Schools and small training labs teach robotics with a grooved-block building system, sold by catalogue. Their present vehicles steer like cars, and teachers ask for one that also moves sideways and turns on the spot. The need is a mecanum wheel robot chassis kit: four separately driven wheels, with travel feedback, under a deck for the buyer's own controller. Pupils build it by hand, take it apart and rebuild it in other shapes, many times. It runs indoors on smooth, dry floors. Pupils will block the wheels.

The kit must fit the system's 15 mm grid. Its grooves are 4.2 mm round with a 3 mm mouth, centred 2.1 mm below the face. Rivet holes are 4.1 mm with a 6.6 x 2.7 mm slot, and axles are 4 mm. The controller supplies motor power through 2.5 mm round plugs, and reads each wheel through a four-place plug of 2.54 mm pitch. General-purpose pieces may also be sold loose.

| Target | Value |
|---|---|
| Volume | 5,000 kits a year |
| Factory cost, with tooling over five years | 70 euros at most |
| Length x width, built | 200 x 205 mm at most |
| Deck above floor | 55 mm at most |
| Ground clearance | 10 mm at least |
| Mass | 700 g at most |
| Payload on deck | 1 kg |
| Speed with payload, forward / sideways | 0.2 / 0.15 m/s at least |
| Torque of a blocked wheel | 0.39 N m, without damage |
| Travel feedback | steps of 2 mm or finer |
| Supply | 9 V, 18 W running |
| Blocked motor | must not overheat (EN 62115) |
| Building | by hand, no tools |

## Design

**1. What the chassis has to carry**

With 0.62 kg of chassis and 1 kg of payload, the robot weighs 15.9 N. Four wheels on a stiff frame may stand on two diagonal ones, so each wheel must carry 7.9 N. A soft tread with a friction of 1 can then push sideways with 7.9 x cos 37° = 6.3 N. A blocked wheel puts 0.39 N m through its drive. These three loads size most pieces.

**2. The motors are the frame**

A chassis plate with screwed motors needs tools and fixes the shape. Instead, each motor sits in a 30 x 30 x 60 mm housing with the system's grooves in it. Four housings lie crosswise, with three 15 mm rows of blocks between them: 4 x 30 + 3 x 15 = 165 mm, or 171 mm over the end rails. Rows of 30 mm would make 210 mm, which is too long.

Motors above the axles would raise the deck past 60 mm. Beside the axles they leave it at 46.5 mm. Each axle row lies between two motors, one for each of its wheels, so one motor design serves all four corners.

In the centre row, basic blocks take the inner motors' rails, and thin blocks fill the row up to the deck. A kilogram at mid-deck bends this joint with 4.9 N x 45 mm = 221 N mm. The basic blocks' upper edges, 7.5 mm above the rails, take it as a push of 221 / 7.5 = 29 N on the housings, and the rails as an equal pull.

**3. Reduction: two hidden stages and one open pair**

The motor is a bought 280-size brushed type: 9 V, 4,000 rpm unloaded, 0.012 N m stalled. Two planetary stages with 13, 17 and 47 teeth give (1 + 47/13)² = 21.3. An open pair with 10 and 20 teeth doubles that to 42.6. With 23 % losses, a blocked wheel gets 0.012 x 42.6 x 0.77 = 0.39 N m.

A wheel straight on the gearbox would get half the torque and half the feedback steps, and would hang its weight on the small output bush. A 30-tooth gear would leave only 29.4 - 24 = 5.4 mm below it; the 20-tooth gear leaves 12.9 mm.

- Fine teeth, module 0.4: the second sun passes 7.1 N to each planet before losses, or 7.1 / (3.2 x 0.4 x 0.26) = 21 MPa at the root. Acetal bears about 60.
- Coarse teeth, module 1.5: 0.39 N m / 15 mm = 26 N, about 14 MPa in the pinion.
- Acetal runs against PA6 at the planets and in the open pair, since unlike plastics wear less.
- The output shaft runs in a 10 mm sintered bronze bush, which an acetal shield carries out through the housing.
- A plain press of this shaft in its carrier would grip about 0.25 N m when new, against 0.21 at a stall. Acetal relaxes, and losing a sixth of the grip would let it slip. The shaft's seat is therefore knurled: 25 teeth bite 0.07 mm deep over 2.4 mm, so 0.21 N m / 2 mm = 105 N on 4.2 mm² makes 25 MPa.
- Open gears can nip a finger. A guard on the motor's end fills the corners between pinion and gear to within 0.7 mm, and covers their mesh from the wheel's side. A pin in a deck groove and a tongue in the underside hold it, 16.5 mm off the floor. It closes the end of that deck groove, and leaves the motor's other one open.

**4. Wheels that serve both hands**

Left- and right-handed wheels normally need separate halves. Here both flanges carry eight ball sockets at the same angles, and each roller runs from one socket to the next on the other flange. It can lean either way, so two wheel moulds do instead of four. The cost aim decides this.

The sockets lie on a 50.6 mm circle, 25.8 mm apart along the axle, which gives a slant of 37°. A slant of 45° would make both speeds equal, but brings the sockets to 19.4 mm apart, shortens the rollers and widens the gaps in the tread. I accept a sideways speed of tan 37° = 0.75 of the forward speed.

Each roller is a TPE barrel on a two-piece acetal axle with 6.5 mm balls at its ends. The wheel halves are PA6 and snap together.

**5. Axle, bearings and hubs**

The 4 mm stainless axle runs dry in two PA6 bearing blocks. The wheel's middle is 46 mm outside the last eye: 7.9 N x 46 mm / 6.28 mm³ = 58 MPa. With the wheel blocked, tread and tooth forces raise this to about 180 MPa. Soft 304 yields at about 205. A payload at the deck's corner puts 9.9 N on one wheel and adds 15 MPa, too close for an estimate, so the axle needs cold-drawn wire, which isn't specified yet. Four slit clips hold the axle endwise.

A hub that grips a plain axle by friction alone relies on how hard a pupil tightens it. Each collet is therefore pressed on a knurl at the factory, and its square key drives the wheel or gear. A winged nut holds the work on and closes four jaws on the axle.

**6. Feedback, wiring and the blocked motor**

A six-pole magnet on the wheel would give three pulses a turn. On the rotor it gives 3 x 42.6 = 128, or 187 / 128 = 1.5 mm a step. One Hall switch reads it; a second channel would sense direction, but the controller knows which way it drives, and the cost aim rules it out.

One board in each motor carries both power sockets, the header, the switch and a 0.2 A self-resetting fuse. A blocked motor draws only about 0.6 A, and 0.46 A once its winding is 80 K warmer. A fuse of 0.35 A is sure to trip only at about 2 x 0.35 = 0.7 A, one of 0.2 A at 0.4 A. The motor's tags are soldered into it, so there are no loose wires. The plug-in leads belong to the controller.

**7. Making the pieces**

Even the rarest moulded piece, the basic block, is needed 10,000 times a year, so the plastic pieces are injection moulded.

- Housing and cap: ABS, which shrinks little and evenly. Slides form the housing's sides.
- Long grooves: a plain 0.6° draft would widen a 40 mm groove by 0.84 mm. The draft starts afresh every 3.75 mm or less, so the bore stays within 4.165 to 4.235 mm and grips a 4.25 mm pin anywhere.
- Blocks, wheels, wheel gears, gear guards, collets: PA6.
- Pinion, clips, loose rings, strips, nuts, roller axles and the gearbox's moulded pieces: acetal, except the planets, which are PA6.
- Output shaft and power sockets: turned, and the shaft's seat knurled. Axle: cut from wire, chamfered in a header, knurls rolled.
- Bought: motor, magnet, header, bush, planet pins.

**8. Assembly and service**

At the factory:
1. Press pins and shaft into the carriers. Stack the gearbox with its output down, so that each planet drops onto its pin in view.
2. Fit mount, sun pinion, board and magnet to the motor. Lower gearbox and motor into the housing and snap on the cap.
3. Join the rollers, stand eight in a left- or right-handed nest on the inner wheel half, and snap on the outer half.
4. Press the collets and gear onto the axle, with the gear's nut and the loose rings in their places.

By the pupil:
1. Snap the pinions onto the motors. Build the centre row and slide on the inner motors.
2. Add girders and outer motors.
3. Push each axle through its blocks and clips, then slide the set in between its motors.
4. Slide a guard over each pair of gears. Push on the wheels and tighten the nuts. The top rollers form an X from above.

Everything the pupil joins comes apart the same way.

**9. Check against the brief**

| Target | Verdict |
|---|---|
| Cost | not costed, which must be done before release; one motor unit, shared wheel halves and one Hall switch serve it, while the gear guard costs a mould |
| Length x width | met: 171 x 183 mm |
| Deck | met: 46.5 mm |
| Clearance | met: 12.9 mm under the gears |
| Mass | met by estimate: 620 g |
| Payload | met by the sums above, with the load at mid-deck; open at the edges: the axle needs its harder wire, and a load centred more than 0.62 x 45 = 28 mm outside an axle tips the robot, so the buyer must agree where it may stand |
| Forward speed | met: 0.29 m/s unloaded; at 0.2 m/s the motors are still good for a push of 17 N, more than the robot's weight, and the fuses let about 12 N of it last |
| Sideways speed | to be tested: 0.22 m/s unloaded, less the drag of dry roller balls |
| Blocked wheel | to be tested: the output shaft's knurl bears a stall at 25 MPa, where acetal stands about 60; the other press fits have yet to show it |
| Feedback | met: 1.5 mm; reversing adds more than 1 mm of play, in the open pair and on the pinion's flats |
| Supply | met: 4 x 9 V x 0.34 A = 12 W at rated torque; four stalled motors briefly exceed 18 W |
| Overheating | to be tested on a blocked motor: the fuse is sure to trip at about 2 x 0.2 = 0.4 A, under the stall current of about 0.6 A; it may also cut short long pushes at rated torque |
| No tools | to be tested: pushing an axle through its clips takes an estimated 65 N, a lot for a child; if so, the clips need a wider bore than 3.8 mm |
| System's grooves | open: those in the deck are 2.9 mm deep, not 4.2, so a full round pin won't enter; the buyer has to confirm that his pins are flattened, or the kit needs flattened adapter pins, since motors and thin blocks leave too little room for deeper grooves |
| Many rebuilds | not shown: wear of grooves, clips and pinion snaps has to be tested |

Still to be tried with a child's test finger: the slot of 8.5 mm that stays open behind each wheel gear, beside its guard. If the finger reaches the teeth, the guard must reach round the gear's rim too, since a wall in the slot couldn't slide past the gear.

Weak spots:
- A collet swollen by damp may grip its knurl with no more than the drive's peak; the jaws are its reserve. This stays open: unless soaked collets hold 0.39 N m, the knurl must be longer than 6 mm.
- The axle drops 0.4 mm between rollers, eight times a turn, and the flanges then clear the floor by 1.4 mm, so carpet is out.
- There is no suspension, so on an uneven floor a wheel can lift and the robot drifts. How flat the schools' floors are is still to be asked of the buyer.

design.py (build123d, millimetres) builds the pieces and their assembly, and ends with product, the parts list, where each made piece names the folder of its shop programs. Its other words: bodies: what moves as one, the first standing still; joins: how the copies of a body hold; joints: a tree, each at 0 in the pose drawn; couples: gears, screws, belts and cables; rolls: how it runs on the floor; cables: drawn only; order: each copy with the way it comes from, and how far; show: about six seconds of the product at work; along: threaded on before the wire is fixed; carries: the load of its use; yearly: how many are made in a year; spec: the ratings, loads, sizes and flows of such a product; drives: what moves each axis; tools: tool points with their payload; tolerances: datums, sizes and fits that matter, by piece. Part 1 of 2:

FILE: design.py
"""Mecanum chassis kit: four encoder gearmotors, tied by grooved building blocks, drive four roller wheels."""
from math import acos, atan2, ceil, cos, degrees, hypot, radians, sin, tan

from build123d import *


UP = (Align.CENTER, Align.CENTER, Align.MIN)
FLIP = Rot(180, 0, 0)
DRAFT = 0.6
SHUT_OFF = 3  # degrees, where a mould's steel shuts on steel

# The building system: grid, round groove, flat groove, pin and rivet keyhole
GRID = 15
HALF = GRID / 2
EDGE = 0.2
GROOVE_D = 4.2
# A long groove's core needs draft. It starts afresh at a waist every quarter step, so the bore stays within 4.165 to 4.235 and grips a pin at any place.
# The waists strip off the core at 0.035 mm a side (1.7 %); the mouth is straight
WAIST_PITCH, WAIST_RAMP = GRID / 4, 0.4
GROOVE_IN = 2.1  # from the face to the groove's middle
GROOVE_MOUTH = 3
FLAT_DEEP = 2.9
PIN_D = 4.25  # the head is tight in the groove: a pin or rail slides at 25 to 35 N
PIN_NECK = 2.8
PIN_HIGH = 2.8
GIRDER_PIN_HIGH = 2.3  # leaves room over the groove's floor for the gate on its tip
PIN_LONG, END_PIN_LONG = 4, 3.2
LEAD_IN = 0.4
VEE_TIP, VEE_ROOT, VEE_FLOOR = 2.4, 0.8, 0.4  # the slit that makes rails and strips springy
KEYHOLE_D, KEYHOLE_L, KEYHOLE_W = 4.1, 6.6, 2.7
GIRDER_WALL = 2
EYE_R = 3.85  # closes the bearing over the axle, which the wheel's load presses upward
GIRDER_RELIEF_R = 4.1  # clears the eyes and the axle clips
POCKET_R, POCKET_L = 4.1, 10.6  # room for two clips in a bearing block
CORE_FROM, CORE_TO, CORE_DEEP, CORE_STEP = -1.8, 5.5, 7, 3.8  # coring of the bearing block
LOBE_AT, LOBE_D, LOBE_DEEP, HEART_W, HEART_DEEP = 4.9, 2.4, 13.5, 1.4, 5.6  # coring of the basic block
GATE_POCKET_AT, GATE_POCKET_W, GATE_POCKET_DEEP = 4.2, 2.6, 0.6  # in the basic block, under the gates of the thin blocks
GATE_FLAT = 0.25  # on the rims of carriers and hub nuts, keeps the gate off the wall round them
STRIP_L = 2 * GRID

# Layout. Stations are measured along the axles from the chassis' middle plane.
AXLE_X = 3 * GRID
MOTOR_W, MOTOR_L = 2 * GRID, 4 * GRID
MOTOR_OFF = (MOTOR_W + GRID) / 2  # from an axle row to its motors
BODY_SIDE = MOTOR_L / 2
GEAR_AT = 38.5
WHEEL_AT = 75
PLAY = 0.2

# Motor housing and end cap; their z runs from the cap's face to the output
WALL, END_WALL, RIM = 1.4, 1.6, 0.9
FLOOR_R = END_WALL / 2  # where walls and ribs meet the end wall
CAP_T = 1.5
CAP_PLAY, CAP_CORNER = 0.05, 0.4
DECK_GROOVE_L = 40
RIB_W, RIB_DEEP, RIB_R = 6, 3.8, 1.4  # the wall behind a groove
RAIL_L = 50
WINDOW_X, WINDOW_W, WINDOW_AT, WINDOW_L = 4.7, 7.6, 3.3, 2.7
SILL_DEEP, SILL_TO = 0.5, 4.9  # the barbs catch on a sill inside each window
TAB_X, TAB_Y, TAB_W, TAB_T, TAB_TO, BARB = 4.2, 13.45, 6, 1, 6.6, 0.45
TAB_ROOT_R = 0.55  # a groove behind the tabs makes them longer and rounds their root
RELIEF_W = 21
NOTCH_DEEP = 3.1
BUMP_R, BUMP_H, BUMP_END, BUMP_WALL = 6.9, 4, 12.8, 1.3
BUMP_W = 12.6
BUMP_NECK, BUMP_BLEND = 6.4, 0.4  # the round boss runs straight into the shroud
LABEL_X, LABEL_W, LABEL_L, LABEL_DEEP = 0.4, 4.3, 8, 0.25
PLUG_X, PLUG_W, PLUG_L = 9.6, 4, 10.3  # takes a four-place plug of 2.54 mm pitch
PLUG_KEY_W, PLUG_KEY_L = 1.1, 5  # a rib beside the middle pin keys the plug
HOLLOW_TO = 6  # room for the magnet
POST_D, POST_AT = 2.6, (-6.6, 4.5)
POST_H = 6.8
GATE_POST_X = -11.4  # a third post, beside the motor, takes the cap's gate where nothing meets it
SOCKET_AT = 10.5
SOCKET_D, SOCKET_BORE = 3.4, 2.5  # takes the system's 2.5 mm plug
SOCKET_NOSE, SOCKET_COLLAR, SOCKET_L = 1.7, 4.2, 8.5

# Can motor 280 with a rear shaft end, encoder magnet, header and board
CAN_D, CAN_FLATS, CAN_L, CAN_CAP = 24.2, 18.3, 30.8, 6
CAN_BOSS, CAN_BOSS_H, CAN_REAR_H = 8, 2, 1.7
TAG_AT, TAG_W, TAG_T, TAG_L = 8, 2.4, 0.4, 3.5
ROTOR_D, ROTOR_OUT, ROTOR_REAR = 2, 10, 8.1
CAN_REAR = CAP_T + POST_H + PLAY
CAN_FRONT = CAN_REAR + CAN_L
MAGNET_D, MAGNET_T = 10, 3
BOARD_FACE, BOARD_T = 5.6, 1
BOARD_LEFT, BOARD_HALF, BOARD_WAIST, BOARD_EAR, BOARD_R = -4.8, 13.3, 11.6, 7.7, 0.8
LEDGE_W, LEDGE_FROM = 1.2, 12.2  # back the board's ears when a plug is pushed in
BOARD_BORE, BOARD_SOCKET_HOLE, TAG_SLOT = 3, 3.5, (2.8, 1)
HEADER_P, HEADER_PIN, HEADER_OUT, HEADER_TAIL, HEADER_HOLE = 2.54, 0.64, 6, 3, 1
HEADER_AT, HEADER_TIGHT = 10.2, 0.04
HEADER_PINS = [(HEADER_AT, (0.5 - n) * HEADER_P) for n in range(3)]  # on the board; the plug's fourth place is blind

# Two greased planetary stages, 21.3 to 1
FINE_M, SUN_Z, PLANET_Z, RING_Z, PLANETS = 0.4, 13, 17, 47, 3
FINE_THIN = 0.04  # off each tooth's thickness
STAGE = 1 + RING_Z / SUN_Z
ORBIT = FINE_M * (SUN_Z + PLANET_Z) / 2
PLANET_W, PLANET_BORE, SUN_W = 3.2, 2.15, 3
DIMPLE_AT, DIMPLE_D, DIMPLE_DEEP = 2.1, 1.2, 0.3  # sinks the planet's gate
PAD_D, PAD_H = 3, 0.5  # a thrust pad round each pin holds the planet, and its gate, off the carrier's plate
DOWEL_D, DOWEL_L = 2, 6
KNURL_RISE = 0.08  # of a straight knurl, on the diameter of a pin or shaft; drawn as a plain band
TOOTH_LEAD, BORE_LEAD = 0.3, 0.2  # chamfers on the ends of the teeth and on the small bores
CARRIER_FLOOR = 0.8  # the pins and the output shaft are pressed in until they stand on it
DOWEL_SEAT = DOWEL_L - PLANET_W - PLAY
CARRIER_D, CARRIER_T = 16.8, DOWEL_SEAT + CARRIER_FLOOR
CARRIER_HUB_D, CARRIER_HUB_L = 7, CARRIER_T + 0.3
PRESS = 0.06
RING_D, RING_SEAT, RING_TIP, RING_SPLIT = 23.2, 20.4, 9.1, 7.6
LUG_W, LUG_T, LUG_L, LUG_TO = 8.1, 2.5, 6, 13
MOUNT_T = 1
SKIRT_BORE, SKIRT_L = 17.8, 3.5  # of the bearing shield, pressed into the ring gear
CHEEK_W, CHEEK_T, CHEEK_L = 7, 1.2, 3
SPIGOT_PLAY = 0.08
BUSH_D, BUSH_L, BUSH_LIP, BUSH_LEAD = 8, 10, 0.9, 2.4
NOSE_D = 12  # carries the bush out to the pinion, and keeps its oil off the housing
STAGE_1 = CAN_FRONT + CAN_BOSS_H + PLAY
CARRIER_1 = STAGE_1 + PLANET_W + PLAY
STAGE_2 = CARRIER_1 + CARRIER_T + PLAY
CARRIER_2 = STAGE_2 + PLANET_W + PLAY
RING_AT = CAN_FRONT + MOUNT_T
BUSH_AT = CARRIER_2 + CARRIER_HUB_L + PLAY
RING_L, SHIELD_T = BUSH_AT - RING_AT, MOTOR_L - END_WALL - BUSH_AT
SHAFT_AT, SHAFT_SEAT = CARRIER_2 + CARRIER_FLOOR, CARRIER_HUB_L - CARRIER_FLOOR

# Output shaft, pinion and wheel gear
AXLE_D, AXLE_L, AXLE_CHAMFER = 4, 90, 0.4
SHAFT_D, SHAFT_L, SHAFT_CHAMFER = 3.96, 29, 0.3
SHAFT_FLATS = 3
SNAP_AT, SNAP_W, SNAP_D = 25.5, 2, 3.2  # groove for the pinion's barbs
MODULE, PINION_Z, GEAR_Z, GEAR_W = 1.5, 10, 20, 6.5
PINION_W = 6  # clears the hub nut's flange
COARSE_THIN = 0.15
GEAR_WEB = 2
ARM_D, ARM_L, ARM_W, ARM_TAPER = 6, 6.2, 2.9, 3  # the pinion's snap arms
PINION_HUB_R, PINION_RIM_R, PINION_WEB = 3.2, 4.4, 2.5
PINION_AT = BODY_SIDE + GEAR_AT
SHAFT_FLATS_L = SHAFT_AT + SHAFT_L - PINION_AT + 0.1
CATCH = SHAFT_AT + SNAP_AT + SNAP_W - PINION_AT - PINION_W  # from the pinion's teeth to the far wall of the groove
BARB_CREST = (SHAFT_D - SNAP_D) / 2 - CATCH
GUARD_W, GUARD_WALL, GUARD_GAP = 20, 1.6, 0.7  # the guard over the gears' mesh leaves the motor's farther grooves open
GUARD_DEEP = GEAR_AT + GEAR_W + GUARD_GAP - BODY_SIDE  # from the housing's end to the guard's front wall
GUARD_PIN, GUARD_TONGUE, GUARD_TOE = 6, 4, 5.5  # the toe is cut off where the wall under the gear would end in a sharp edge
CLIP_D, CLIP_BORE, CLIP_L, CLIP_GAP = 7, 3.8, 5, 1  # as moulded, before the axle spreads it
SPACER_D, SPACER_BORE, SPACER_L, SLEEVE_L = 7, 4.25, 6.1, 15

# Hub. The collet is pressed on a knurl of the axle, which carries the torque. The gear or wheel is pushed on the collet's square key, up to its flange.
# The nut keeps it there, and its cone shuts the collet's four jaws on the plain axle beyond the knurl, so that the hub can't walk off.
COLLET_D, COLLET_T, HUB_GRIP = 23.6, 2, GEAR_W
KEY_FLATS, KEY_D, KEY_L = 9.2, 11, 6.1
KNURL_L, KNURL_D = 6, 4.18  # 25 straight teeth under the key, drawn as a band over their crests; they still bite in a wide bore that damp has swollen
HUB_BORE = AXLE_D  # the press pushes it over the plain axle
KEY_TIGHT = 0.03  # the gear's bore is so much under the key all round, and the wheel's at its ribs
KEY_RIB = 1  # the wheel's bore clears the key, which the knurl swells, and grips it with a rib at each corner, so that it goes on and off by hand
HUB_R = 7  # round the keyed bore of gears and wheels
TAKE_UP = 0.4  # the tightened nut stands off the work, so it can close the jaws by 0.13 more on a thin axle or after creep
NUT_AT = HUB_GRIP + TAKE_UP
THREAD_D, THREAD_PITCH = 9, 1  # moulded on both pieces
CONE_FOOT_R, CONE_TIP_R, CONE_FROM, CONE_TO = 3.7, 3, 4.9, 9.2  # in the nut
THREAD_TO = HUB_GRIP + CONE_FROM - 0.3  # on the collet
JAW_TIGHT = 0.1  # at 0.3 N m on the wings the jaws press the axle with 390 N, which adds 0.2 N m to the knurl's and holds 100 N along the axle
GRIP_R, GRIP_RELIEF = 10.6, 0.4  # the work bears on the collet's flange only outside this circle
COLLET_SLIT = 1
NUT_D, NUT_T, NUT_H, NUT_FOOT_D, NUT_TOP_D, NUT_MOUTH = 26.8, 1.8, 10.4, 13.4, 11.4, 6.9
WING_T, WING_R, WING_H, WING_CORNER, WING_ROOT = 2.2, 12.8, 10, 2, 1.5

# Wheel
ROLLERS = 8
WHEEL_R, WHEEL_W = 29.8, 33.2
FLANGE_R, FLANGE_T = 28, 2
DISH_R, DISH_ROUND = 13.8, 3.8
HUB_WALL = 1.8
OUTER_FLOOR = 4.8
INNER_FLOOR = HUB_GRIP - OUTER_FLOOR
SEAM = 2  # where the halves meet
PEG_D, PEG_AT, PEG_L, PEGS = 3, 9.8, 3.4, 4
HOOK_AT, HOOK_W, HOOK_T, HOOK_BARB = 9.4, 5.5, 1, 0.45  # a hook between each two pegs snaps the halves together
HOOK_ROOT, HOOK_CATCH, HOOK_TIP, HOOK_ROOM = 3.6, -0.6, -1.6, 1.2
HOOK_FACE, HOOK_LAND = HOOK_CATCH - PLAY, 0.15  # the barb is past its sill before the halves butt, so that every hook snaps in
SLOT_W, SLOT_FROM = 2, 17.7
NOTCH_FROM, NOTCH_ANGLE = 24.4, 44
LIP_FROM = 25  # behind the face the notch closes in to the ball's middle, and leaves a mouth of 5.8 that keeps the ball by 0.35 a side
BALL_D, BALL_AT, BALL_Z = 6.5, 25.3, 12.9
SEAT_D = 6.7
CUP_D, CUP_Z = 9.4, 11.3
ROLLER_L, ROLLER_END_D, ROLLER_BORE = 23.8, 10.5, 7
NECK_D = 3.3
PIN_CORE_D, PIN_CORE_PAST = 1.5, 1.4  # hollows the ball
PLUG_RIB, PLUG_FROM, PLUG_DISC = 1, 5, 1.2  # from the ball's middle
PLUG_TIGHT = 0.3  # stretches the soft barrel
GATE_ROOM_D = 8.4  # a groove in the barrel round each disc takes the disc's gate, which would raise a bump on the tread
TUBE_D, TUBE_L, TUBE_BORE = 6, 14, 4  # the spindle runs through the barrel, whose waist lies between the two discs
STUB_L = 6  # the pin's stub is pressed into the spindle until its disc butts, which makes one rigid axle from ball to ball
PITCH = 360 / ROLLERS
ROLLER_AT = BALL_AT * cos(radians(PITCH / 2))
ROLLER_D = round(2 * (WHEEL_R - ROLLER_AT), 1)
BALL_SIDE = BALL_AT * sin(radians(PITCH / 2))
SLANT = degrees(atan2(BALL_SIDE, BALL_Z))
BALL_REACH = hypot(BALL_SIDE, BALL_Z)
PLUG_TO = BALL_REACH - TUBE_L / 2

HUB_AT = (GEAR_AT, WHEEL_AT - INNER_FLOOR)
AXLE_AT = HUB_AT[1] + NUT_AT + NUT_H - AXLE_L  # the axle ends flush in the wheel's nut
KNURL_AT = [at - AXLE_AT for at in HUB_AT]  # from the axle's inner end
AXLE_Z = 29.4  # the wheels stand between two rollers
BODY_Z = AXLE_Z + GROOVE_IN


def lean(height, angle=DRAFT):
    """What a drafted wall moves sideways over that height."""
    return height * tan(radians(angle))


def polar(radius, angle):
    return radius * cos(radians(angle)), radius * sin(radians(angle))


def turned(*points):
    """Half section in the XZ plane, from (radius, height) points."""
    with BuildSketch(Plane.XZ) as section:
        Polygon(*points, align=None)
    return section.sketch


def mouth_section():
    """The slot between a groove's broken lips."""
    with BuildSketch() as section:
        Rectangle(GROOVE_MOUTH, 2 * GROOVE_IN)
        Trapezoid(GROOVE_MOUTH + 4 * EDGE, 2 * EDGE, 45, rotation=180)
    return section.sketch


def groove_section(place, flat=False):
    """The system's undercut groove. The face lies along the place's x, the material toward its -y."""
    with BuildSketch() as section:
        with Locations((0, -GROOVE_IN)):
            Circle(GROOVE_D / 2)
        add(mouth_section())
        if flat:
            Rectangle(2 * GROOVE_D, 2 * FLAT_DEEP, mode=Mode.INTERSECT)
    return place * section.sketch


def long_groove(place, tip, ends, flat=False):
    """A groove along the place's z, whose cores reach from each of its open ends to the tip."""
    swing = lean(WAIST_PITCH - WAIST_RAMP) / 2
    rows = [(tip, -swing)]
    for end in ends:
        steps = ceil(abs(end - tip) / WAIST_PITCH)
        waists = [tip + (end - tip) * n / steps for n in range(1, steps)]
        ramp = WAIST_RAMP if end > tip else -WAIST_RAMP
        rows += [*[(z, swing) for z in (*waists, end)], *[(z + ramp, -swing) for z in waists]]
    rows.sort()
    low, high = rows[0][0], rows[-1][0]
    with BuildPart() as groove:
        revolve(Pos(0, -GROOVE_IN) * turned((0, low), *[(GROOVE_D / 2 + ease, z) for z, ease in rows], (0, high)), Axis((0, -GROOVE_IN, 0), (0, 0, 1)))
        if flat:
            with BuildSketch(Plane.YZ):
                Polygon((1, high), *[(-FLAT_DEEP - ease, z) for z, ease in rows[::-1]], (1, low), align=None)
            extrude(amount=GROOVE_D, both=True, mode=Mode.INTERSECT)
        extrude(Pos(0, 0, low) * mouth_section(), high - low, dir=(0, 0, 1))
    return place * groove.part


def system_pin(place, length=PIN_LONG, slit=False, high=PIN_HIGH):
    """The pin or rail that slides in a groove, along z. It stands on the place's x, toward its +y."""
    with BuildPart() as pin:
        with BuildSketch():
            with Locations((0, GROOVE_IN)):
                Circle(PIN_D / 2)
            Rectangle(PIN_NECK, GROOVE_IN, align=(Align.CENTER, Align.MIN))
            Rectangle(2 * PIN_D, high, align=(Align.CENTER, Align.MIN), mode=Mode.INTERSECT)
            if slit:
                Polygon((-VEE_ROOT / 2, VEE_FLOOR), (VEE_ROOT / 2, VEE_FLOOR), (VEE_TIP / 2, high), (-VEE_TIP / 2, high), align=None, mode=Mode.SUBTRACT)
        extrude(amount=length / 2, both=True)
        with BuildSketch(Plane.XZ) as ends:
            Rectangle(PIN_D + 0.2, length)
            chamfer(ends.vertices(), LEAD_IN + 0.1)
        extrude(amount=-high, mode=Mode.INTERSECT)
    return place * pin.part


def on_face(angle, out, along=0, z=0):
    """A place on the face that looks toward that angle, so far out from the z axis."""
    return Rot(0, 0, angle - 90) * Pos(along, out, z)


def gear_section(module, teeth, thin, tip=None, root=None, z=0):
    """Involute teeth of 20 degrees, the first on +x. Small pinions are relieved under their base circle."""
    pitch = module * teeth / 2
    base = pitch * cos(radians(20))
    tip, root = tip or pitch + module, root or pitch - 1.25 * module
    start = max(base, root)

    def half_tooth(r):
        roll = acos(base / r)
        return 90 / teeth - degrees(thin / (2 * pitch) + tan(roll) - roll - tan(radians(20)) + radians(20))

    radii = (start, start + 0.4 * (tip - start), tip)
    with BuildSketch(Plane.XY.offset(z)) as section:
        with BuildLine():
            for n in range(teeth):
                middle, following = n * 360 / teeth, (n + 1) * 360 / teeth
                for side in (-1, 1):
                    ThreePointArc(*[polar(r, middle + side * half_tooth(r)) for r in radii])
                    if root < start:
                        Line(*[polar(r, middle + side * half_tooth(start)) for r in (root, start)])
                ThreePointArc(*[polar(tip, middle + side * half_tooth(tip)) for side in (-1, 0, 1)])
                ThreePointArc(polar(root, middle + half_tooth(start)), polar(root, (middle + following) / 2), polar(root, following - half_tooth(start)))
        make_face()
    return section.sketch


def lead_in_section(tip, bore, length, z=0):
    """Half section of a small gear's blank, chamfered at its tips and its bore."""
    half = [(bore, BORE_LEAD), (bore + BORE_LEAD, 0), (tip - TOOTH_LEAD, 0), (tip + TOOTH_LEAD, 2 * TOOTH_LEAD)]
    return turned(*[(r, z + h) for r, h in half], *[(r, z + length - h) for r, h in half[::-1]])


def keyhole_section(plane):
    with BuildSketch(plane) as section:
        Rectangle(KEYHOLE_L, KEYHOLE_W)
        Circle(KEYHOLE_D / 2)
    return section.sketch


def key_section(z, flats=KEY_FLATS, corners=KEY_D):
    """A square with round corners, which lie on x and y."""
    with BuildSketch(Plane.XY.offset(z)) as section:
        Circle(corners / 2)
        Rectangle(flats, flats, rotation=45, mode=Mode.INTERSECT)
    return section.sketch


def keyed_bore(low, high, ease=-KEY_TIGHT):
    """The room of the collet's key, with a lead-in at both ends."""
    rows = ((low, 2 * BORE_LEAD), (low + BORE_LEAD, 0), (high - BORE_LEAD, 0), (high, 2 * BORE_LEAD))
    with BuildPart() as bore:
        loft([key_section(z, KEY_FLATS + ease + more, KEY_D + ease + more) for z, more in rows], ruled=True)
    return bore.part


def ribbed_bore(low, high):
    """The room of the collet's key in a wheel half: clear of it, but for a rib at each corner."""
    with BuildPart() as bore:
        add(keyed_bore(low, high, PLAY))
        with Locations((0, 0, low)), PolarLocations(0, 2, angular_range=180):
            Box(KEY_RIB, 2 * KEY_D, high - low, align=UP, mode=Mode.SUBTRACT)
        add(keyed_bore(low, high))
    return bore.part


# ---- Building blocks: their grooves run along z

def girder_room_section(y):
    inset = GIRDER_WALL - lean(y + HALF - GIRDER_WALL, 1) + 0.1
    with BuildSketch(Plane.XZ.offset(-y)) as section:
        with Locations((0, HALF - inset)):
            Rectangle(GRID - 2 * inset, GRID, align=(Align.CENTER, Align.MAX))
    return section.sketch


def make_girder():
    """Angle girder 15 with a pin at each end. Its walls face -y and +z."""
    with BuildPart() as girder:
        Box(GRID, GRID, GRID)
        chamfer(girder.edges(), EDGE)
        loft([girder_room_section(y) for y in (GIRDER_WALL - HALF, HALF)], mode=Mode.SUBTRACT)
        with Locations((0, HALF + GROOVE_IN, 0)):
            Cylinder(GIRDER_RELIEF_R, GRID, mode=Mode.SUBTRACT)
        extrude(keyhole_section(Plane.XY), HALF, mode=Mode.SUBTRACT)
        extrude(keyhole_section(Plane.XZ), HALF, mode=Mode.SUBTRACT)
        for wall in (girder.faces().sort_by(Axis.Z)[-1], girder.faces().sort_by(Axis.Y)[0]):
            chamfer(wall.inner_wires()[0].edges(), EDGE)
        for angle in (0, 180):
            add(system_pin(on_face(angle, HALF), high=GIRDER_PIN_HIGH))
    return girder.part


def make_bearing_block():
    """The axle runs in two eyes on -y; the pin on +x and the groove on -x join two motors."""
    with BuildPart() as block:
        Box(GRID, GRID, GRID)
        chamfer(block.edges(), EDGE)
        for angle in (90, 180):
            extrude(groove_section(on_face(angle, HALF)), HALF, both=True, mode=Mode.SUBTRACT)
        with Locations((0, GROOVE_IN - HALF)):
            Cylinder(EYE_R, GRID)
            Cylinder(GROOVE_D / 2, GRID, mode=Mode.SUBTRACT)
        with BuildSketch() as pocket:
            with Locations((0, GROOVE_IN - HALF - POCKET_R)):
                SlotCenterToCenter(2 * POCKET_R, 2 * POCKET_R, rotation=90)
            with Locations(((CORE_FROM + CORE_TO) / 2, HALF)):
                RectangleRounded(CORE_TO - CORE_FROM, 2 * CORE_DEEP, 0.6)
            with Locations((0, HALF)):
                RectangleRounded(2 * CORE_TO, 2 * CORE_STEP, 0.6)
        extrude(pocket.sketch, POCKET_L / 2, both=True, mode=Mode.SUBTRACT)
        add(system_pin(on_face(0, HALF)))
    return block.part


def heart_section(place, grow):
    with BuildSketch() as section:
        with Locations((0, -GROOVE_IN)):
            Rectangle(HEART_W + 2 * grow, HEART_DEEP - GROOVE_IN + grow, align=(Align.CENTER, Align.MAX))
    return place * section.sketch


def make_basic_block():
    """Block 15 x 15 x 30: four long grooves, a pin on one end and a cross groove in the other."""
    with BuildPart() as block:
        Box(GRID, GRID, 2 * GRID)
        chamfer(block.edges(), EDGE)
        for angle in (0, 180):
            add(long_groove(on_face(angle, HALF), 0, (-GRID, GRID)), mode=Mode.SUBTRACT)
        for angle in (90, 270):
            add(long_groove(on_face(angle, HALF), FLAT_DEEP - GRID, (GRID,)), mode=Mode.SUBTRACT)
            loft([heart_section(on_face(angle, HALF, z=z), lean(z)) for z in (FLAT_DEEP - GRID, GRID)], mode=Mode.SUBTRACT)
        for end in (Location(), Rot(180, 0, 0)):
            with Locations(end * Pos(0, 0, GRID - LOBE_DEEP)), GridLocations(2 * LOBE_AT, 2 * LOBE_AT, 2, 2):
                Cone(LOBE_D / 2 - lean(LOBE_DEEP), LOBE_D / 2, LOBE_DEEP, align=UP, mode=Mode.SUBTRACT)
        extrude(groove_section(Rot(-90, 0, 0) * Pos(0, GRID), flat=True), HALF, both=True, mode=Mode.SUBTRACT)
        with Locations((0, HALF, -GRID), (0, -HALF, -GRID)):
            Box(GROOVE_D + 2 * EDGE, 2 * (GROOVE_D + EDGE), 2 * FLAT_DEEP, mode=Mode.SUBTRACT)  # where the grooves cross
        with Locations((0, 0, HALF), (0, 0, -HALF)), GridLocations(2 * GATE_POCKET_AT, GRID, 2, 2):
            Cylinder(GATE_POCKET_W / 2, 2 * GATE_POCKET_DEEP, rotation=(90, 0, 0), mode=Mode.SUBTRACT)
        add(system_pin(Rot(90, 0, 0) * Pos(0, GRID), END_PIN_LONG))
    return block.part


def make_thin_block():
    """Block 15 x 7.5 x 15: round grooves in its narrow sides, flat ones in its broad sides."""
    with BuildPart() as block:
        Box(GRID, HALF, GRID)
        chamfer(block.edges(), EDGE)
        for angle in (0, 180):
            extrude(groove_section(on_face(angle, HALF)), HALF, both=True, mode=Mode.SUBTRACT)
            extrude(groove_section(on_face(angle + 90, HALF / 2), flat=True), HALF, both=True, mode=Mode.SUBTRACT)
    return block.part


def make_strip():
    """Two slit rails back to back, for two grooves that face each other."""
    with BuildPart() as strip:
        for angle in (0, 180):
            add(system_pin(on_face(angle, 0), STRIP_L, slit=True))
    return strip.part


# ---- Gearmotor

def rib_section(place, grow):
    with BuildSketch() as section:
        RectangleRounded(RIB_W + 2 * grow, 2 * (RIB_DEEP + grow), RIB_R + grow)
    return place * section.sketch


def square_section(half, z, corner):
    with BuildSketch(Plane.XY.offset(z)) as section:
        RectangleRounded(2 * half, 2 * half, corner)
    return section.sketch


def housing_rib(place, start, floor):
    """The wall behind a groove, with its rounded foot on the end wall."""
    with BuildPart() as rib:
        loft([rib_section(Pos(0, 0, z), lean(z - start)) for z in (start, floor)])
        foot = rib.faces().sort_by(Axis.Z)[-1].edges()
        extrude(rib_section(Pos(0, 0, floor), 3 * FLOOR_R), END_WALL / 2)
        fillet([rib.edges().sort_by_distance(edge.center())[0] for edge in foot], FLOOR_R)
    return place * rib.part


def make_housing_room():
    """The inside of the housing, between the walls behind its grooves."""
    floor, side = MOTOR_L - END_WALL, MOTOR_W / 2
    with BuildPart() as room:
        loft([square_section(side - WALL, CAP_T, 0.7), square_section(side - WALL - lean(floor - CAP_T), floor, FLOOR_R + 0.1)])
        fillet(room.faces().sort_by(Axis.Z)[-1].edges(), FLOOR_R)
        for angle, start in ((180, CAP_T), (90, MOTOR_L - DECK_GROOVE_L - RIM), (270, MOTOR_L - DECK_GROOVE_L - RIM)):
            for along in (-HALF, HALF):
                add(housing_rib(on_face(angle, side, along), start, floor), mode=Mode.SUBTRACT)
        with BuildSketch(Plane.XY.offset(MOTOR_L - DECK_GROOVE_L)):
            with Locations((BOARD_EAR + LEDGE_W / 2, side), (BOARD_EAR + LEDGE_W / 2, -side)):
                Rectangle(LEDGE_W + 0.2, 2 * (side - LEDGE_FROM) + 0.2)
        extrude(amount=BOARD_FACE + BOARD_T + PLAY + DECK_GROOVE_L - MOTOR_L, taper=DRAFT, mode=Mode.SUBTRACT)
        extrude(square_section(side - RIM, 0, CAP_CORNER), CAP_T)
        pilot = NOSE_D / 2 + SPIGOT_PLAY
        revolve(turned((0, floor), (pilot + LEAD_IN, floor), (pilot, floor + LEAD_IN), (pilot, MOTOR_L), (0, MOTOR_L)), Axis.Z)
    return room.part


def make_housing():
    """The rail is on +x, two through grooves on -x, and two stopped grooves each in deck and underside."""
    side = MOTOR_W / 2
    with BuildPart() as housing:
        with BuildSketch():
            Polygon((-side, -side), (side - lean(HALF), -side), (side, -HALF), (side, HALF), (side - lean(HALF), side), (-side, side), align=None)  # the rail's face has draft
        extrude(amount=MOTOR_L)
        chamfer([edge for edge in housing.edges() if abs(abs(edge.center().Y) - HALF) > 0.1], EDGE)
        add(make_housing_room(), mode=Mode.SUBTRACT)
        for angle, tip, ends in ((180, MOTOR_L / 2, (0, MOTOR_L)), (90, MOTOR_L - DECK_GROOVE_L, (MOTOR_L,)), (270, MOTOR_L - DECK_GROOVE_L, (MOTOR_L,))):
            for along in (-HALF, HALF):
                add(long_groove(on_face(angle, side, along), tip, ends, flat=True), mode=Mode.SUBTRACT)
        with Locations((-side, HALF, 0), (-side, -HALF, 0)):
            Box(2 * NOTCH_DEEP, RIB_W, CAP_T, align=UP, mode=Mode.SUBTRACT)
        add(system_pin(on_face(0, side, z=MOTOR_L / 2), RAIL_L, slit=True))
        with Locations((0, 0, WINDOW_AT)), GridLocations(2 * WINDOW_X, MOTOR_W, 2, 2):
            Box(WINDOW_W, 2 * SILL_DEEP, WINDOW_L, align=UP, mode=Mode.SUBTRACT)
        with Locations((0, 0, SILL_TO)), GridLocations(2 * WINDOW_X, MOTOR_W, 2, 2):
            Box(WINDOW_W, 4 * WALL, WINDOW_AT + WINDOW_L - SILL_TO, align=UP, mode=Mode.SUBTRACT)
        decks = [face for face in housing.faces().filter_by(Plane.XZ) if face.inner_wires()]
        chamfer([edge for deck in decks for window in deck.inner_wires() for edge in window.edges()], EDGE)
    return housing.part


def bump_section(z, less):
    neck, half = (BUMP_NECK, BUMP_W / 2 - less), BUMP_R - less
    touch = polar(half, degrees(atan2(neck[1], neck[0]) + acos(half / hypot(*neck))))
    with BuildSketch(Plane.XY.offset(z)) as section:
        with BuildLine():
            ThreePointArc(touch, (-half, 0), (touch[0], -touch[1]))
            side = [touch, neck, (BUMP_END - less, neck[1])]
            Polyline(*side, *[(x, -y) for x, y in side[::-1]])
        make_face()
        fillet(section.vertices().group_by(Axis.X)[-1], 0.8 - less)
        fillet(section.vertices().filter_by_position(Axis.X, BUMP_NECK - 0.1, BUMP_NECK + 0.1), 2 + less)
    return section.sketch


def make_cap():
    """End cap with the encoder's boss, the shroud of its header, two socket holes and four snap tabs."""
    half = MOTOR_W / 2 - RIM - CAP_PLAY
    with BuildPart() as cap:
        with BuildSketch():
            RectangleRounded(2 * half, 2 * half, CAP_CORNER)
            with Locations((0, TAB_Y + 1), (0, -TAB_Y - 1)):
                Rectangle(RELIEF_W, 2, mode=Mode.SUBTRACT)  # lets the mould form the barbs
            with Locations((-MOTOR_W / 2, HALF), (-MOTOR_W / 2, -HALF)):
                Rectangle(2 * NOTCH_DEEP, RIB_W, mode=Mode.SUBTRACT)
        extrude(amount=CAP_T)
        loft([bump_section(0, 0), bump_section(-BUMP_H, lean(BUMP_H, 1))])
        plate = cap.faces().filter_by(Plane.XY).sort_by(Axis.Z)[1]
        fillet([*cap.faces().sort_by(Axis.Z)[0].edges(), *plate.inner_wires()[0].edges()], BUMP_BLEND)
        with BuildSketch(Plane.XY.offset(CAP_T)):
            Circle(BUMP_R - BUMP_WALL)
            with Locations((HOLLOW_TO / 2, 0)):
                RectangleRounded(HOLLOW_TO, BUMP_W - 2 * BUMP_WALL, 0.8)
        extrude(amount=BUMP_WALL - BUMP_H - CAP_T, taper=1, mode=Mode.SUBTRACT)
        with BuildSketch(Plane.XY.offset(CAP_T)):
            with Locations((PLUG_X, 0)):
                Rectangle(PLUG_W, PLUG_L)
            with Locations((PLUG_X - PLUG_W / 2, HEADER_P / 2)):
                Rectangle(2 * PLUG_KEY_W, PLUG_KEY_L, mode=Mode.SUBTRACT)
        extrude(amount=-CAP_T - BUMP_H, taper=-DRAFT, mode=Mode.SUBTRACT)
        with Locations((LABEL_X, 0, -BUMP_H)):
            Box(LABEL_W, LABEL_L, 2 * LABEL_DEEP, mode=Mode.SUBTRACT)
        with Locations((SOCKET_AT, SOCKET_AT), (SOCKET_AT, -SOCKET_AT)):
            Cylinder(SOCKET_D / 2 + 0.1, CAP_T, align=UP, mode=Mode.SUBTRACT)
        tab = ((-TAB_T, CAP_T), (0, CAP_T), (lean(SILL_TO - CAP_T), SILL_TO), (BARB, SILL_TO), (BARB, SILL_TO + 0.25), (-0.25, TAB_TO), (lean(TAB_TO - CAP_T) - TAB_T, TAB_TO))
        for side in (-1, 1):
            with Locations((0, side * (TAB_Y - TAB_T - TAB_ROOT_R), CAP_T)):
                Cylinder(TAB_ROOT_R, 2 * TAB_X + TAB_W + 1, rotation=(0, 90, 0), mode=Mode.SUBTRACT)
            for x in (-TAB_X, TAB_X):
                with BuildSketch(Plane.YZ.offset(x)):
                    Polygon(*[(side * (TAB_Y + y), z) for y, z in tab][::side], align=None)
                extrude(amount=TAB_W / 2, both=True)
        with Locations((0, 0, CAP_T)), Locations(POST_AT, (POST_AT[0], -POST_AT[1]), (GATE_POST_X, 0)):
            Cone(POST_D / 2, POST_D / 2 - lean(POST_H, 1), POST_H, align=UP)  # the first two stop the motor
    return cap.part


def make_socket():
    with BuildPart() as socket:
        bore, tube, collar = SOCKET_BORE / 2, SOCKET_D / 2, SOCKET_COLLAR / 2
        revolve(turned((bore, 0), (tube, 0), (tube, SOCKET_NOSE), (collar, SOCKET_NOSE), (collar, BOARD_FACE), (tube, BOARD_FACE), (tube, SOCKET_L), (bore, SOCKET_L)), Axis.Z)
    return socket.part


def board_outline():
    with BuildSketch() as outline:
        with Locations((BOARD_LEFT, 0)):
            Rectangle(BOARD_HALF - BOARD_LEFT, 2 * BOARD_WAIST, align=(Align.MIN, Align.CENTER))
        with Locations((BOARD_EAR, 0)):
            Rectangle(BOARD_HALF - BOARD_EAR, 2 * BOARD_HALF, align=(Align.MIN, Align.CENTER))
        fillet(outline.vertices(), BOARD_R)
    return outline.sketch


def make_board():
    """Encoder board."""
    with BuildPart() as board:
        extrude(board_outline(), BOARD_T)
        with BuildSketch():
            Circle(BOARD_BORE / 2)
            with Locations((SOCKET_AT, SOCKET_AT), (SOCKET_AT, -SOCKET_AT)):
                Circle(BOARD_SOCKET_HOLE / 2)
            with Locations((0, TAG_AT), (0, -TAG_AT)):
                SlotOverall(*TAG_SLOT)
            with Locations(*HEADER_PINS):
                Circle(HEADER_HOLE / 2)
        extrude(amount=BOARD_T, mode=Mode.SUBTRACT)
    return board.part


def make_header_pins():
    with BuildPart() as pins:
        with Locations((0, 0, -HEADER_TAIL)), GridLocations(0, HEADER_P, 1, len(HEADER_PINS)):
            Box(HEADER_PIN, HEADER_PIN, HEADER_TAIL + HEADER_P + HEADER_OUT, align=UP)
    return pins.part


def make_header_bar():
    with BuildPart() as bar:
        Box(HEADER_P, len(HEADER_PINS) * HEADER_P, HEADER_P, align=UP)
        with GridLocations(0, HEADER_P, 1, len(HEADER_PINS)):
            Box(HEADER_PIN - HEADER_TIGHT, HEADER_PIN - HEADER_TIGHT, HEADER_P, align=UP, mode=Mode.SUBTRACT)
    return bar.part


def can_section(z, less):
    with BuildSketch(Plane.XY.offset(z)) as section:
        Circle(CAN_D / 2 - less)
        Rectangle(CAN_FLATS - 2 * less, CAN_D + 1, mode=Mode.INTERSECT)
    return section.sketch


def make_can():
    """Bought motor; its front lies on z = 0."""
    with BuildPart() as can:
        extrude(can_section(0, 0), CAN_CAP - CAN_L)
        fillet(can.faces().sort_by(Axis.Z)[-1].edges(), 0.9)
        extrude(can_section(-CAN_L, 0.5), CAN_CAP)
        with Locations((0, 0, -CAN_L - CAN_REAR_H)):
            Cylinder(CAN_BOSS / 2, CAN_REAR_H + CAN_L + CAN_BOSS_H, align=UP)
        with Locations((0, TAG_AT, -CAN_L - TAG_L), (0, -TAG_AT, -CAN_L - TAG_L)):
            Box(TAG_W, TAG_T, TAG_L, align=UP)
        Cylinder(ROTOR_D / 2 + 0.02, 3 * CAN_L, mode=Mode.SUBTRACT)
    return can.part


def make_rotor():
    """The bought motor's shaft; the armature stays undrawn, and its mass is counted with the can."""
    with BuildPart() as rotor:
        with Locations((0, 0, -CAN_L - ROTOR_REAR)):
            Cylinder(ROTOR_D / 2, ROTOR_REAR + CAN_L + ROTOR_OUT, align=UP)
        chamfer(rotor.edges().filter_by(GeomType.CIRCLE), 0.2)
        with Locations((0, 0, STAGE_1 - CAN_FRONT)):
            Cylinder((ROTOR_D + KNURL_RISE) / 2, SUN_W, align=UP)
    return rotor.part


def ring_of(outer, bore, length, edge):
    with BuildPart() as ring:
        Cylinder(outer / 2, length, align=UP)
        Cylinder(bore / 2, length, align=UP, mode=Mode.SUBTRACT)
        chamfer(ring.edges().filter_by(GeomType.CIRCLE), edge)
    return ring.part


def make_magnet():
    return ring_of(MAGNET_D, ROTOR_D - 0.02, MAGNET_T, 0.2)


def make_bush():
    return ring_of(BUSH_D, AXLE_D, BUSH_L, 0.2)


def make_dowel():
    with BuildPart() as dowel:
        Cylinder(DOWEL_D / 2, DOWEL_L, align=UP)
        with Locations((0, 0, DOWEL_L - DOWEL_SEAT)):
            Cylinder((DOWEL_D + KNURL_RISE) / 2, DOWEL_SEAT, align=UP)
        rims = dowel.edges().filter_by(GeomType.CIRCLE).sort_by(Axis.Z)
        chamfer([rims[0], rims[-1]], 0.2)
    return dowel.part


def make_mount():
    """Pressed on the motor's boss, which it centres in the ring gear."""
    seat, bore = RING_SEAT / 2 - SPIGOT_PLAY, (CAN_BOSS - PRESS) / 2
    with BuildPart() as mount:
        revolve(turned((bore + 0.3, 0), (RING_D / 2, 0), (RING_D / 2, MOUNT_T), (seat, MOUNT_T), (seat, CAN_BOSS_H - 0.3), (seat - 0.3, CAN_BOSS_H), (bore, CAN_BOSS_H), (bore, 0.3)), Axis.Z)
        with GridLocations(0, 2 * LUG_TO - LUG_T, 1, 2):
            Box(LUG_W, LUG_T, MOUNT_T, align=UP)
        with Locations((0, 0, -CHEEK_L)), GridLocations(CAN_FLATS + 0.1 + CHEEK_T, 0, 2, 1):
            Box(CHEEK_T, CHEEK_W, CHEEK_L, align=UP)
        chamfer(mount.edges().group_by(Axis.Z)[0].filter_by(Axis.Y), 0.3)
    return mount.part


def make_ring_gear():
    """One ring for both stages, with a seat for the motor mount at one end and for the bearing shield at the other.."""
    start, end, seat = CAN_BOSS_H - MOUNT_T + 0.1, CARRIER_2 - RING_AT, RING_SEAT / 2
    with BuildPart() as ring:
        revolve(turned((0, 0), (RING_D / 2 - lean(RING_SPLIT), 0), (RING_D / 2, RING_SPLIT), (RING_D / 2 - lean(RING_L - RING_SPLIT), RING_L), (0, RING_L)), Axis.Z)
        with Locations((0, 0, RING_SPLIT)), GridLocations(0, 2 * LUG_TO - LUG_T, 1, 2):
            Box(LUG_W, LUG_T, LUG_L)
        chamfer(ring.edges().filter_by(GeomType.LINE).filter_by_position(Axis.Z, RING_SPLIT + LUG_L / 2 - 0.1, RING_SPLIT + LUG_L / 2 + 0.1), LEAD_IN)
        extrude(gear_section(FINE_M, RING_Z, -FINE_THIN, FINE_M * (RING_Z / 2 + 1.25), RING_TIP), RING_L, mode=Mode.SUBTRACT)
        revolve(turned((0, 0), (seat + BORE_LEAD, 0), (seat, BORE_LEAD), (seat, start), (RING_TIP + TOOTH_LEAD, start), (RING_TIP - 0.1, start + TOOTH_LEAD + 0.1), (RING_TIP - 0.1, end), (seat, end),
                       (seat, RING_L - BORE_LEAD), (seat + BORE_LEAD, RING_L), (0, RING_L)), Axis.Z, mode=Mode.SUBTRACT)
    return ring.part


def make_shield():
    """Its flange lies between ring gear and housing, from z = 0."""
    skirt, flange, nose, bore = (RING_SEAT + PRESS) / 2, RING_D / 2 - LEAD_IN, NOSE_D / 2, (BUSH_D - PRESS) / 2
    tip = BUSH_L + BUSH_LIP
    with BuildPart() as shield:
        revolve(turned((SKIRT_BORE / 2, -SKIRT_L), (skirt - BORE_LEAD, -SKIRT_L), (skirt, LEAD_IN - SKIRT_L), (skirt, 0), (flange, 0), (flange, SHIELD_T - LEAD_IN), (flange - LEAD_IN, SHIELD_T),
                       (nose, SHIELD_T), (nose, SHIELD_T + END_WALL), (nose - lean(tip - SHIELD_T), tip - LEAD_IN), (nose - 2 * LEAD_IN, tip), (AXLE_D / 2 + 0.5, tip), (AXLE_D / 2 + 0.5, BUSH_L),
                       (bore, BUSH_L), (bore, BUSH_LEAD), (bore + BORE_LEAD, 0), (SKIRT_BORE / 2 - lean(SKIRT_L, 1), 0)), Axis.Z)
    return shield.part


def make_sun():
    """Pressed on the rotor against a shim.."""
    with BuildPart() as sun:
        extrude(gear_section(FINE_M, SUN_Z, FINE_THIN), SUN_W)
        revolve(lead_in_section(FINE_M * (SUN_Z / 2 + 1), ROTOR_D / 2, SUN_W), Axis.Z, mode=Mode.INTERSECT)
    return sun.part


def make_planet():
    with BuildPart() as planet:
        extrude(gear_section(FINE_M, PLANET_Z, FINE_THIN), PLANET_W)
        revolve(lead_in_section(FINE_M * (PLANET_Z / 2 + 1), PLANET_BORE / 2, PLANET_W), Axis.Z, mode=Mode.INTERSECT)
        with Locations((DIMPLE_AT, 0, PLANET_W)):
            Cylinder(DIMPLE_D / 2, 2 * DIMPLE_DEEP, mode=Mode.SUBTRACT)
    return planet.part


def make_carrier_plate():
    """A disc with three thrust pads, and in each a blind seat for a planet's pin."""
    with BuildPart() as plate:
        with Locations((0, 0, PAD_H)):
            Cylinder(CARRIER_D / 2, CARRIER_T - PAD_H, align=UP)
        chamfer(plate.edges().group_by(Axis.Z)[-1], LEAD_IN)
        split(bisect_by=Plane.YZ.offset(GATE_FLAT - CARRIER_D / 2), keep=Keep.TOP)
        with PolarLocations(ORBIT, PLANETS):
            Cone(PAD_D / 2, PAD_D / 2 + lean(PAD_H, 20), PAD_H, align=UP)
        with Locations(FLIP), PolarLocations(ORBIT, PLANETS):
            CounterSinkHole(DOWEL_D / 2, DOWEL_D / 2 + BORE_LEAD, DOWEL_SEAT, 90)
    return plate.part


def make_sun_carrier():
    """Carries the first planets and the second sun, and runs on the end of the rotor's shaft.."""
    length = CARRIER_T + PLAY + PLANET_W - PAD_H
    with BuildPart() as carrier:
        extrude(gear_section(FINE_M, SUN_Z, FINE_THIN, z=PAD_H), length)
        revolve(lead_in_section(FINE_M * (SUN_Z / 2 + 1), PLANET_BORE / 2, length, PAD_H), Axis.Z, mode=Mode.INTERSECT)
        add(make_carrier_plate())
        with Locations(Pos(0, 0, PAD_H) * FLIP):
            CounterSinkHole(PLANET_BORE / 2, PLANET_BORE / 2 + LEAD_IN, length, 90)
    return carrier.part


def make_output_carrier():
    bore = (SHAFT_D - PRESS) / 2
    with BuildPart() as carrier:
        add(make_carrier_plate())
        Cylinder(CARRIER_HUB_D / 2, CARRIER_HUB_L, align=UP)
        chamfer(carrier.edges().group_by(Axis.Z)[0].sort_by(SortBy.LENGTH)[-1], LEAD_IN)
        with Locations((0, 0, CARRIER_HUB_L)):
            CounterSinkHole(bore, bore + BORE_LEAD, SHAFT_SEAT, 90)
    return carrier.part


def make_shaft():
    """Output shaft: its knurled end is pressed into the carrier at z = 0; a snap groove and two flats take the pinion."""
    with BuildPart() as shaft:
        Cylinder(SHAFT_D / 2, SHAFT_L, align=UP)
        chamfer(shaft.edges().filter_by(GeomType.CIRCLE), SHAFT_CHAMFER)
        with Locations((0, 0, SHAFT_CHAMFER)):
            Cylinder((SHAFT_D + KNURL_RISE) / 2, SHAFT_SEAT - SHAFT_CHAMFER - BORE_LEAD, align=UP)  # 25 straight teeth
        revolve(turned((SNAP_D / 2, SNAP_AT), (AXLE_D, SNAP_AT), (AXLE_D, SNAP_AT + SNAP_W), (SNAP_D / 2, SNAP_AT + SNAP_W)), Axis.Z, mode=Mode.SUBTRACT)
        with Locations((0, 0, SHAFT_L - SHAFT_FLATS_L)), GridLocations(0, SHAFT_FLATS + AXLE_D, 1, 2):
            Box(2 * AXLE_D, AXLE_D, SHAFT_FLATS_L, align=UP, mode=Mode.SUBTRACT)
    return shaft.part


# ---- Gears, axle and hubs

def make_pinion():
    """Ten teeth from z = 0; two barbed arms below them snap into the groove at the output shaft's end, and pull off again over a slope of 45 degrees."""
    bore, barb = SHAFT_D / 2 + 0.03, SNAP_D / 2 + 0.05
    with BuildPart() as pinion:
        revolve(turned((bore, 0), (bore, SNAP_W - CATCH - 0.1), (barb, BARB_CREST + 0.4), (barb, BARB_CREST), (bore, -CATCH), (bore, -ARM_L), (ARM_D / 2, -ARM_L), (ARM_D / 2 + 0.2, 0)), Axis.Z)
        with BuildSketch():
            Rectangle(2 * ARM_D, ARM_W)
        extrude(amount=-ARM_L, taper=ARM_TAPER, mode=Mode.INTERSECT)
        extrude(gear_section(MODULE, PINION_Z, COARSE_THIN), PINION_W)
        with BuildSketch():
            Circle(bore)
            Rectangle(2 * AXLE_D, SHAFT_FLATS + 0.04, mode=Mode.INTERSECT)
        extrude(amount=PINION_W, mode=Mode.SUBTRACT)
        chamfer(pinion.faces().sort_by(Axis.Z)[-1].inner_wires()[0].edges(), BORE_LEAD)
        revolve(turned((PINION_HUB_R + 0.05, PINION_WEB), (PINION_RIM_R - 0.05, PINION_WEB), (PINION_RIM_R, PINION_W), (PINION_HUB_R, PINION_W)), Axis.Z, mode=Mode.SUBTRACT)
    return pinion.part


def make_gear():
    """Twenty teeth on a rim, a web and a keyed hub; the rim lies on the collet's flange."""
    web = (GEAR_W - GEAR_WEB) / 2
    with BuildPart() as gear:
        extrude(gear_section(MODULE, GEAR_Z, COARSE_THIN), GEAR_W)
        for face, hub, floor in ((0, GRIP_RELIEF, web), (GEAR_W, GEAR_W - GRIP_RELIEF, GEAR_W - web)):
            revolve(turned((0, face), (GRIP_R, face), (GRIP_R - 0.1, floor), (HUB_R + 0.1, floor), (HUB_R, hub), (0, hub)), Axis.Z, mode=Mode.SUBTRACT)
        add(keyed_bore(GRIP_RELIEF, GEAR_W - GRIP_RELIEF), mode=Mode.SUBTRACT)
    return gear.part

def guard_room(back, front):
    """The room round pinion and wheel gear, so far off their tips at the guard's back and at its front."""
    with BuildPart() as room:
        for x, y, teeth in ((0, 0, PINION_Z), (-MOTOR_OFF, GROOVE_IN, GEAR_Z)):
            tip = MODULE * (teeth / 2 + 1)
            with Locations((x, y, 0)):
                Cone(tip + back, tip + front, GUARD_DEEP, align=UP)
    return room.part


def make_guard():
    """Closes off the gears' mesh. It stands on the housing's end at z = 0, with a pin in the deck's groove and a tongue in the underside's."""
    side, wall = MOTOR_W / 2, GUARD_GAP + GUARD_WALL
    length = GUARD_PIN + GUARD_DEEP + GUARD_WALL / 2  # the pin runs on to the front wall, so that the core can leave
    with BuildPart() as core:
        with BuildSketch(), Locations((GUARD_W / 2 - side, 0)):
            Rectangle(GUARD_W - 2 * GUARD_WALL, MOTOR_W - 2 * GUARD_WALL)
        extrude(amount=GUARD_DEEP, taper=DRAFT)
        add(guard_room(wall, wall + lean(GUARD_DEEP)), mode=Mode.SUBTRACT)
    with BuildPart() as guard:
        with Locations((GUARD_W / 2 - side, 0, 0)):
            Box(GUARD_W, MOTOR_W, GUARD_DEEP + GUARD_WALL, align=UP)
        chamfer([edge for edge in guard.edges() if edge.center().Z > 1], EDGE)
        add(guard_room(GUARD_GAP + lean(GUARD_DEEP), GUARD_GAP), mode=Mode.SUBTRACT)
        add(core.part, mode=Mode.SUBTRACT)
        for x, y, r in ((0, 0, ARM_D / 2), (-MOTOR_OFF, GROOVE_IN, NUT_D / 2)):
            with Locations((x, y, 0)):
                Cylinder(r + GUARD_GAP, MOTOR_W, align=UP, mode=Mode.SUBTRACT)
        with Locations((-side, side, 0)):
            Box(2 * GUARD_TOE, 4 * GUARD_TOE, MOTOR_W, align=UP, mode=Mode.SUBTRACT)
        with Locations((-HALF, side, -GUARD_TONGUE)):
            Box(PIN_NECK, GUARD_WALL - 0.1, GUARD_TONGUE + 2, align=(Align.CENTER, Align.MAX, Align.MIN))
        add(system_pin(Pos(-HALF, -side, length / 2 - GUARD_PIN), length))
    return guard.part


def make_axle():
    """Plain where it runs in the blocks, and knurled under its two hubs."""
    with BuildPart() as axle:
        Cylinder(AXLE_D / 2, AXLE_L, align=UP)
        chamfer(axle.edges().filter_by(GeomType.CIRCLE), AXLE_CHAMFER)
        with Locations(*[(0, 0, z) for z in KNURL_AT]):
            Cylinder(KNURL_D / 2, KNURL_L, align=UP)
    return axle.part


def make_clip():
    """Slit sleeve that springs onto the axle."""
    with BuildPart() as clip:
        add(ring_of(CLIP_D, CLIP_BORE, CLIP_L, 0.3))
        Box(CLIP_D, CLIP_GAP, CLIP_L, align=(Align.MIN, Align.CENTER, Align.MIN), mode=Mode.SUBTRACT)
    return clip.part


def make_spacer():
    return ring_of(SPACER_D, SPACER_BORE, SPACER_L, 0.2)


def make_sleeve():
    return ring_of(SPACER_D, SPACER_BORE, SLEEVE_L, 0.2)


def make_collet():
    """The flange bears on z = 0. The key's bore is pressed on the axle's knurl, its square drives the gear or wheel, and the nut's cone closes the four jaws."""
    jaw, bore, shank = (AXLE_D - JAW_TIGHT) / 2, HUB_BORE / 2, THREAD_D / 2
    foot, tip = NUT_AT + CONE_FROM, NUT_AT + CONE_TO
    with BuildPart() as collet:
        revolve(turned((0, -COLLET_T), (COLLET_D / 2, -COLLET_T), (COLLET_D / 2, 0), (shank, 0), (shank, THREAD_TO - 0.6), (shank - 0.6, THREAD_TO), (CONE_FOOT_R, THREAD_TO), (CONE_FOOT_R, foot),
                       (CONE_TIP_R, tip), (0, tip)), Axis.Z)
        extrude(key_section(0), KEY_L)
        revolve(turned((0, -COLLET_T), (bore + 0.5, -COLLET_T), (bore + 0.1, LEAD_IN - COLLET_T), (bore, 0), (bore, KEY_L), (jaw, foot), (jaw, tip), (0, tip)), Axis.Z, mode=Mode.SUBTRACT)
        with Locations((0, 0, HUB_GRIP)), PolarLocations(0, 2, angular_range=180):
            Box(COLLET_SLIT, 2 * THREAD_D, tip, align=UP, mode=Mode.SUBTRACT)
    return collet.part


def make_nut():
    """Winged hub nut, its flange on z = 0: a countersunk thread, then the cone."""
    thread = THREAD_D / 2
    with BuildPart() as nut:
        revolve(turned((0, 0), (NUT_D / 2, 0), (NUT_D / 2, NUT_T), (NUT_FOOT_D / 2, NUT_T), (NUT_TOP_D / 2, NUT_H), (0, NUT_H)), Axis.Z)
        rims = nut.edges().filter_by(GeomType.CIRCLE).sort_by(Axis.Z)
        fillet(rims[1:], 0.5)
        split(bisect_by=Plane.YZ.offset(GATE_FLAT - NUT_D / 2), keep=Keep.TOP)
        add(make_wings())
        revolve(turned((0, 0), (thread + 0.3, 0), (thread, 0.3), (thread, CONE_FROM), (CONE_FOOT_R, CONE_FROM), (CONE_TIP_R, CONE_TO), (NUT_MOUTH / 2 - 0.05, CONE_TO + 0.3), (NUT_MOUTH / 2, NUT_H), (0, NUT_H)),
                Axis.Z, mode=Mode.SUBTRACT)
    return nut.part


def make_wings():
    foot = WING_T / 2 + lean(WING_H - NUT_T, 1)
    with BuildPart() as wings:
        with BuildSketch(Plane.XY.offset(NUT_T)):
            Rectangle(2 * foot, 2 * WING_R)
        extrude(amount=WING_H - NUT_T, taper=1)
        fillet(wings.edges().filter_by(Axis.X).group_by(Axis.Z)[-1], WING_CORNER)
        fillet([edge for edge in wings.edges() if edge.center().Z > 2 * NUT_T and abs(edge.center().X) > 0.5], 0.4)
        with BuildSketch(Plane.XZ):
            with Locations((0, NUT_T)):
                Rectangle(2 * (foot + WING_ROOT) - 0.6, WING_ROOT, align=(Align.CENTER, Align.MIN))
            with Locations((0, NUT_T + WING_ROOT + 0.05)), GridLocations(2 * (foot + WING_ROOT) - 0.2, 0, 2, 1):
                Circle(WING_ROOT, mode=Mode.SUBTRACT)
        extrude(amount=WING_R - 0.6, both=True)
    return wings.part


# ---- Wheel: z = 0 is its middle plane

def make_rim_blank(seam, floor):
    """Dished flange with eight petals and a ball seat at each slot."""
    face, back, past = WHEEL_W / 2, WHEEL_W / 2 - FLANGE_T, FLANGE_R + CUP_D
    mouth = DISH_R + lean(face - floor, 1.5)
    with BuildPart() as rim:
        with BuildSketch(Plane.XZ) as section:
            Polygon((0, seam), (HUB_R, seam), (HUB_R + 0.05, floor - FLANGE_T), (DISH_R - 0.1, floor - FLANGE_T), (DISH_R, seam), (DISH_R + HUB_WALL, seam), (mouth + FLANGE_T, back),
                    (past, back), (past, face), (mouth, face), (DISH_R, floor), (0, floor), align=None)
            for corner, radius in (((mouth, face), DISH_ROUND), ((mouth + FLANGE_T, back), DISH_ROUND - FLANGE_T)):
                fillet(section.vertices().sort_by_distance(corner)[0], radius)
        revolve(axis=Axis.Z)
        with PolarLocations(BALL_AT, ROLLERS):
            add(make_cup())
        revolve(turned((FLANGE_R - lean(face, 1), 0), (past + 1, 0), (past + 1, face + 1), (FLANGE_R - 1.3, face + 1), (FLANGE_R, face - 0.3)), Axis.Z, mode=Mode.SUBTRACT)
        with Locations((0, 0, BALL_Z)), PolarLocations(BALL_AT, ROLLERS):
            add(make_seat(), mode=Mode.SUBTRACT)
        with PolarLocations(0, ROLLERS):
            add(make_notch(), mode=Mode.SUBTRACT)
    return rim.part


def make_cup():
    with BuildPart() as cup:
        with Locations((0, 0, CUP_Z)):
            Cone(CUP_D / 2, CUP_D / 2 + 0.3, (WHEEL_W - FLANGE_T) / 2 - CUP_Z, align=UP)
        fillet(cup.edges().sort_by(Axis.Z)[0], 0.5)
    return cup.part


def notch_section(z, start):
    """The flared mouth of the slot on +x, from that radius out past the rim."""
    end = FLANGE_R + lean(z - CUP_Z + FLANGE_T, SHUT_OFF)
    flare = SLOT_W / 2 + lean(end - start, NOTCH_ANGLE)
    with BuildSketch(Plane.XY.offset(z)) as section:
        Polygon((start, -SLOT_W / 2), (end, -flare), (end, flare), (start, SLOT_W / 2), align=None)
    return section.sketch


def make_notch():
    """The slot between two petals, and the notch at its mouth."""
    low, face = CUP_Z - 1, WHEEL_W / 2
    with BuildPart() as notch:
        with BuildSketch(Plane.XY.offset(low)), Locations(((SLOT_FROM + FLANGE_R) / 2, 0)):
            SlotOverall(FLANGE_R - SLOT_FROM, SLOT_W)
        extrude(amount=face - low)
        loft([notch_section(low, LIP_FROM), notch_section(BALL_Z, LIP_FROM), notch_section(face, NOTCH_FROM)], ruled=True)
    return notch.part


def make_seat():
    """The room of one ball, open toward the roller."""
    r, below = SEAT_D / 2, CUP_Z - BALL_Z - 1
    with BuildPart() as seat:
        with BuildSketch(Plane.XZ):
            with BuildLine():
                arc = CenterArc((0, 0), r, 0, 80)
                Polyline(arc @ 1, (0, (arc @ 1).Y), (0, below), (r + lean(-below, 1), below), arc @ 0)
            make_face()
        revolve(axis=Axis.Z)
    return seat.part


def hook_width(z):
    """The hooks narrow toward their tips."""
    return HOOK_W - 2 * lean(HOOK_ROOT - z, SHUT_OFF)
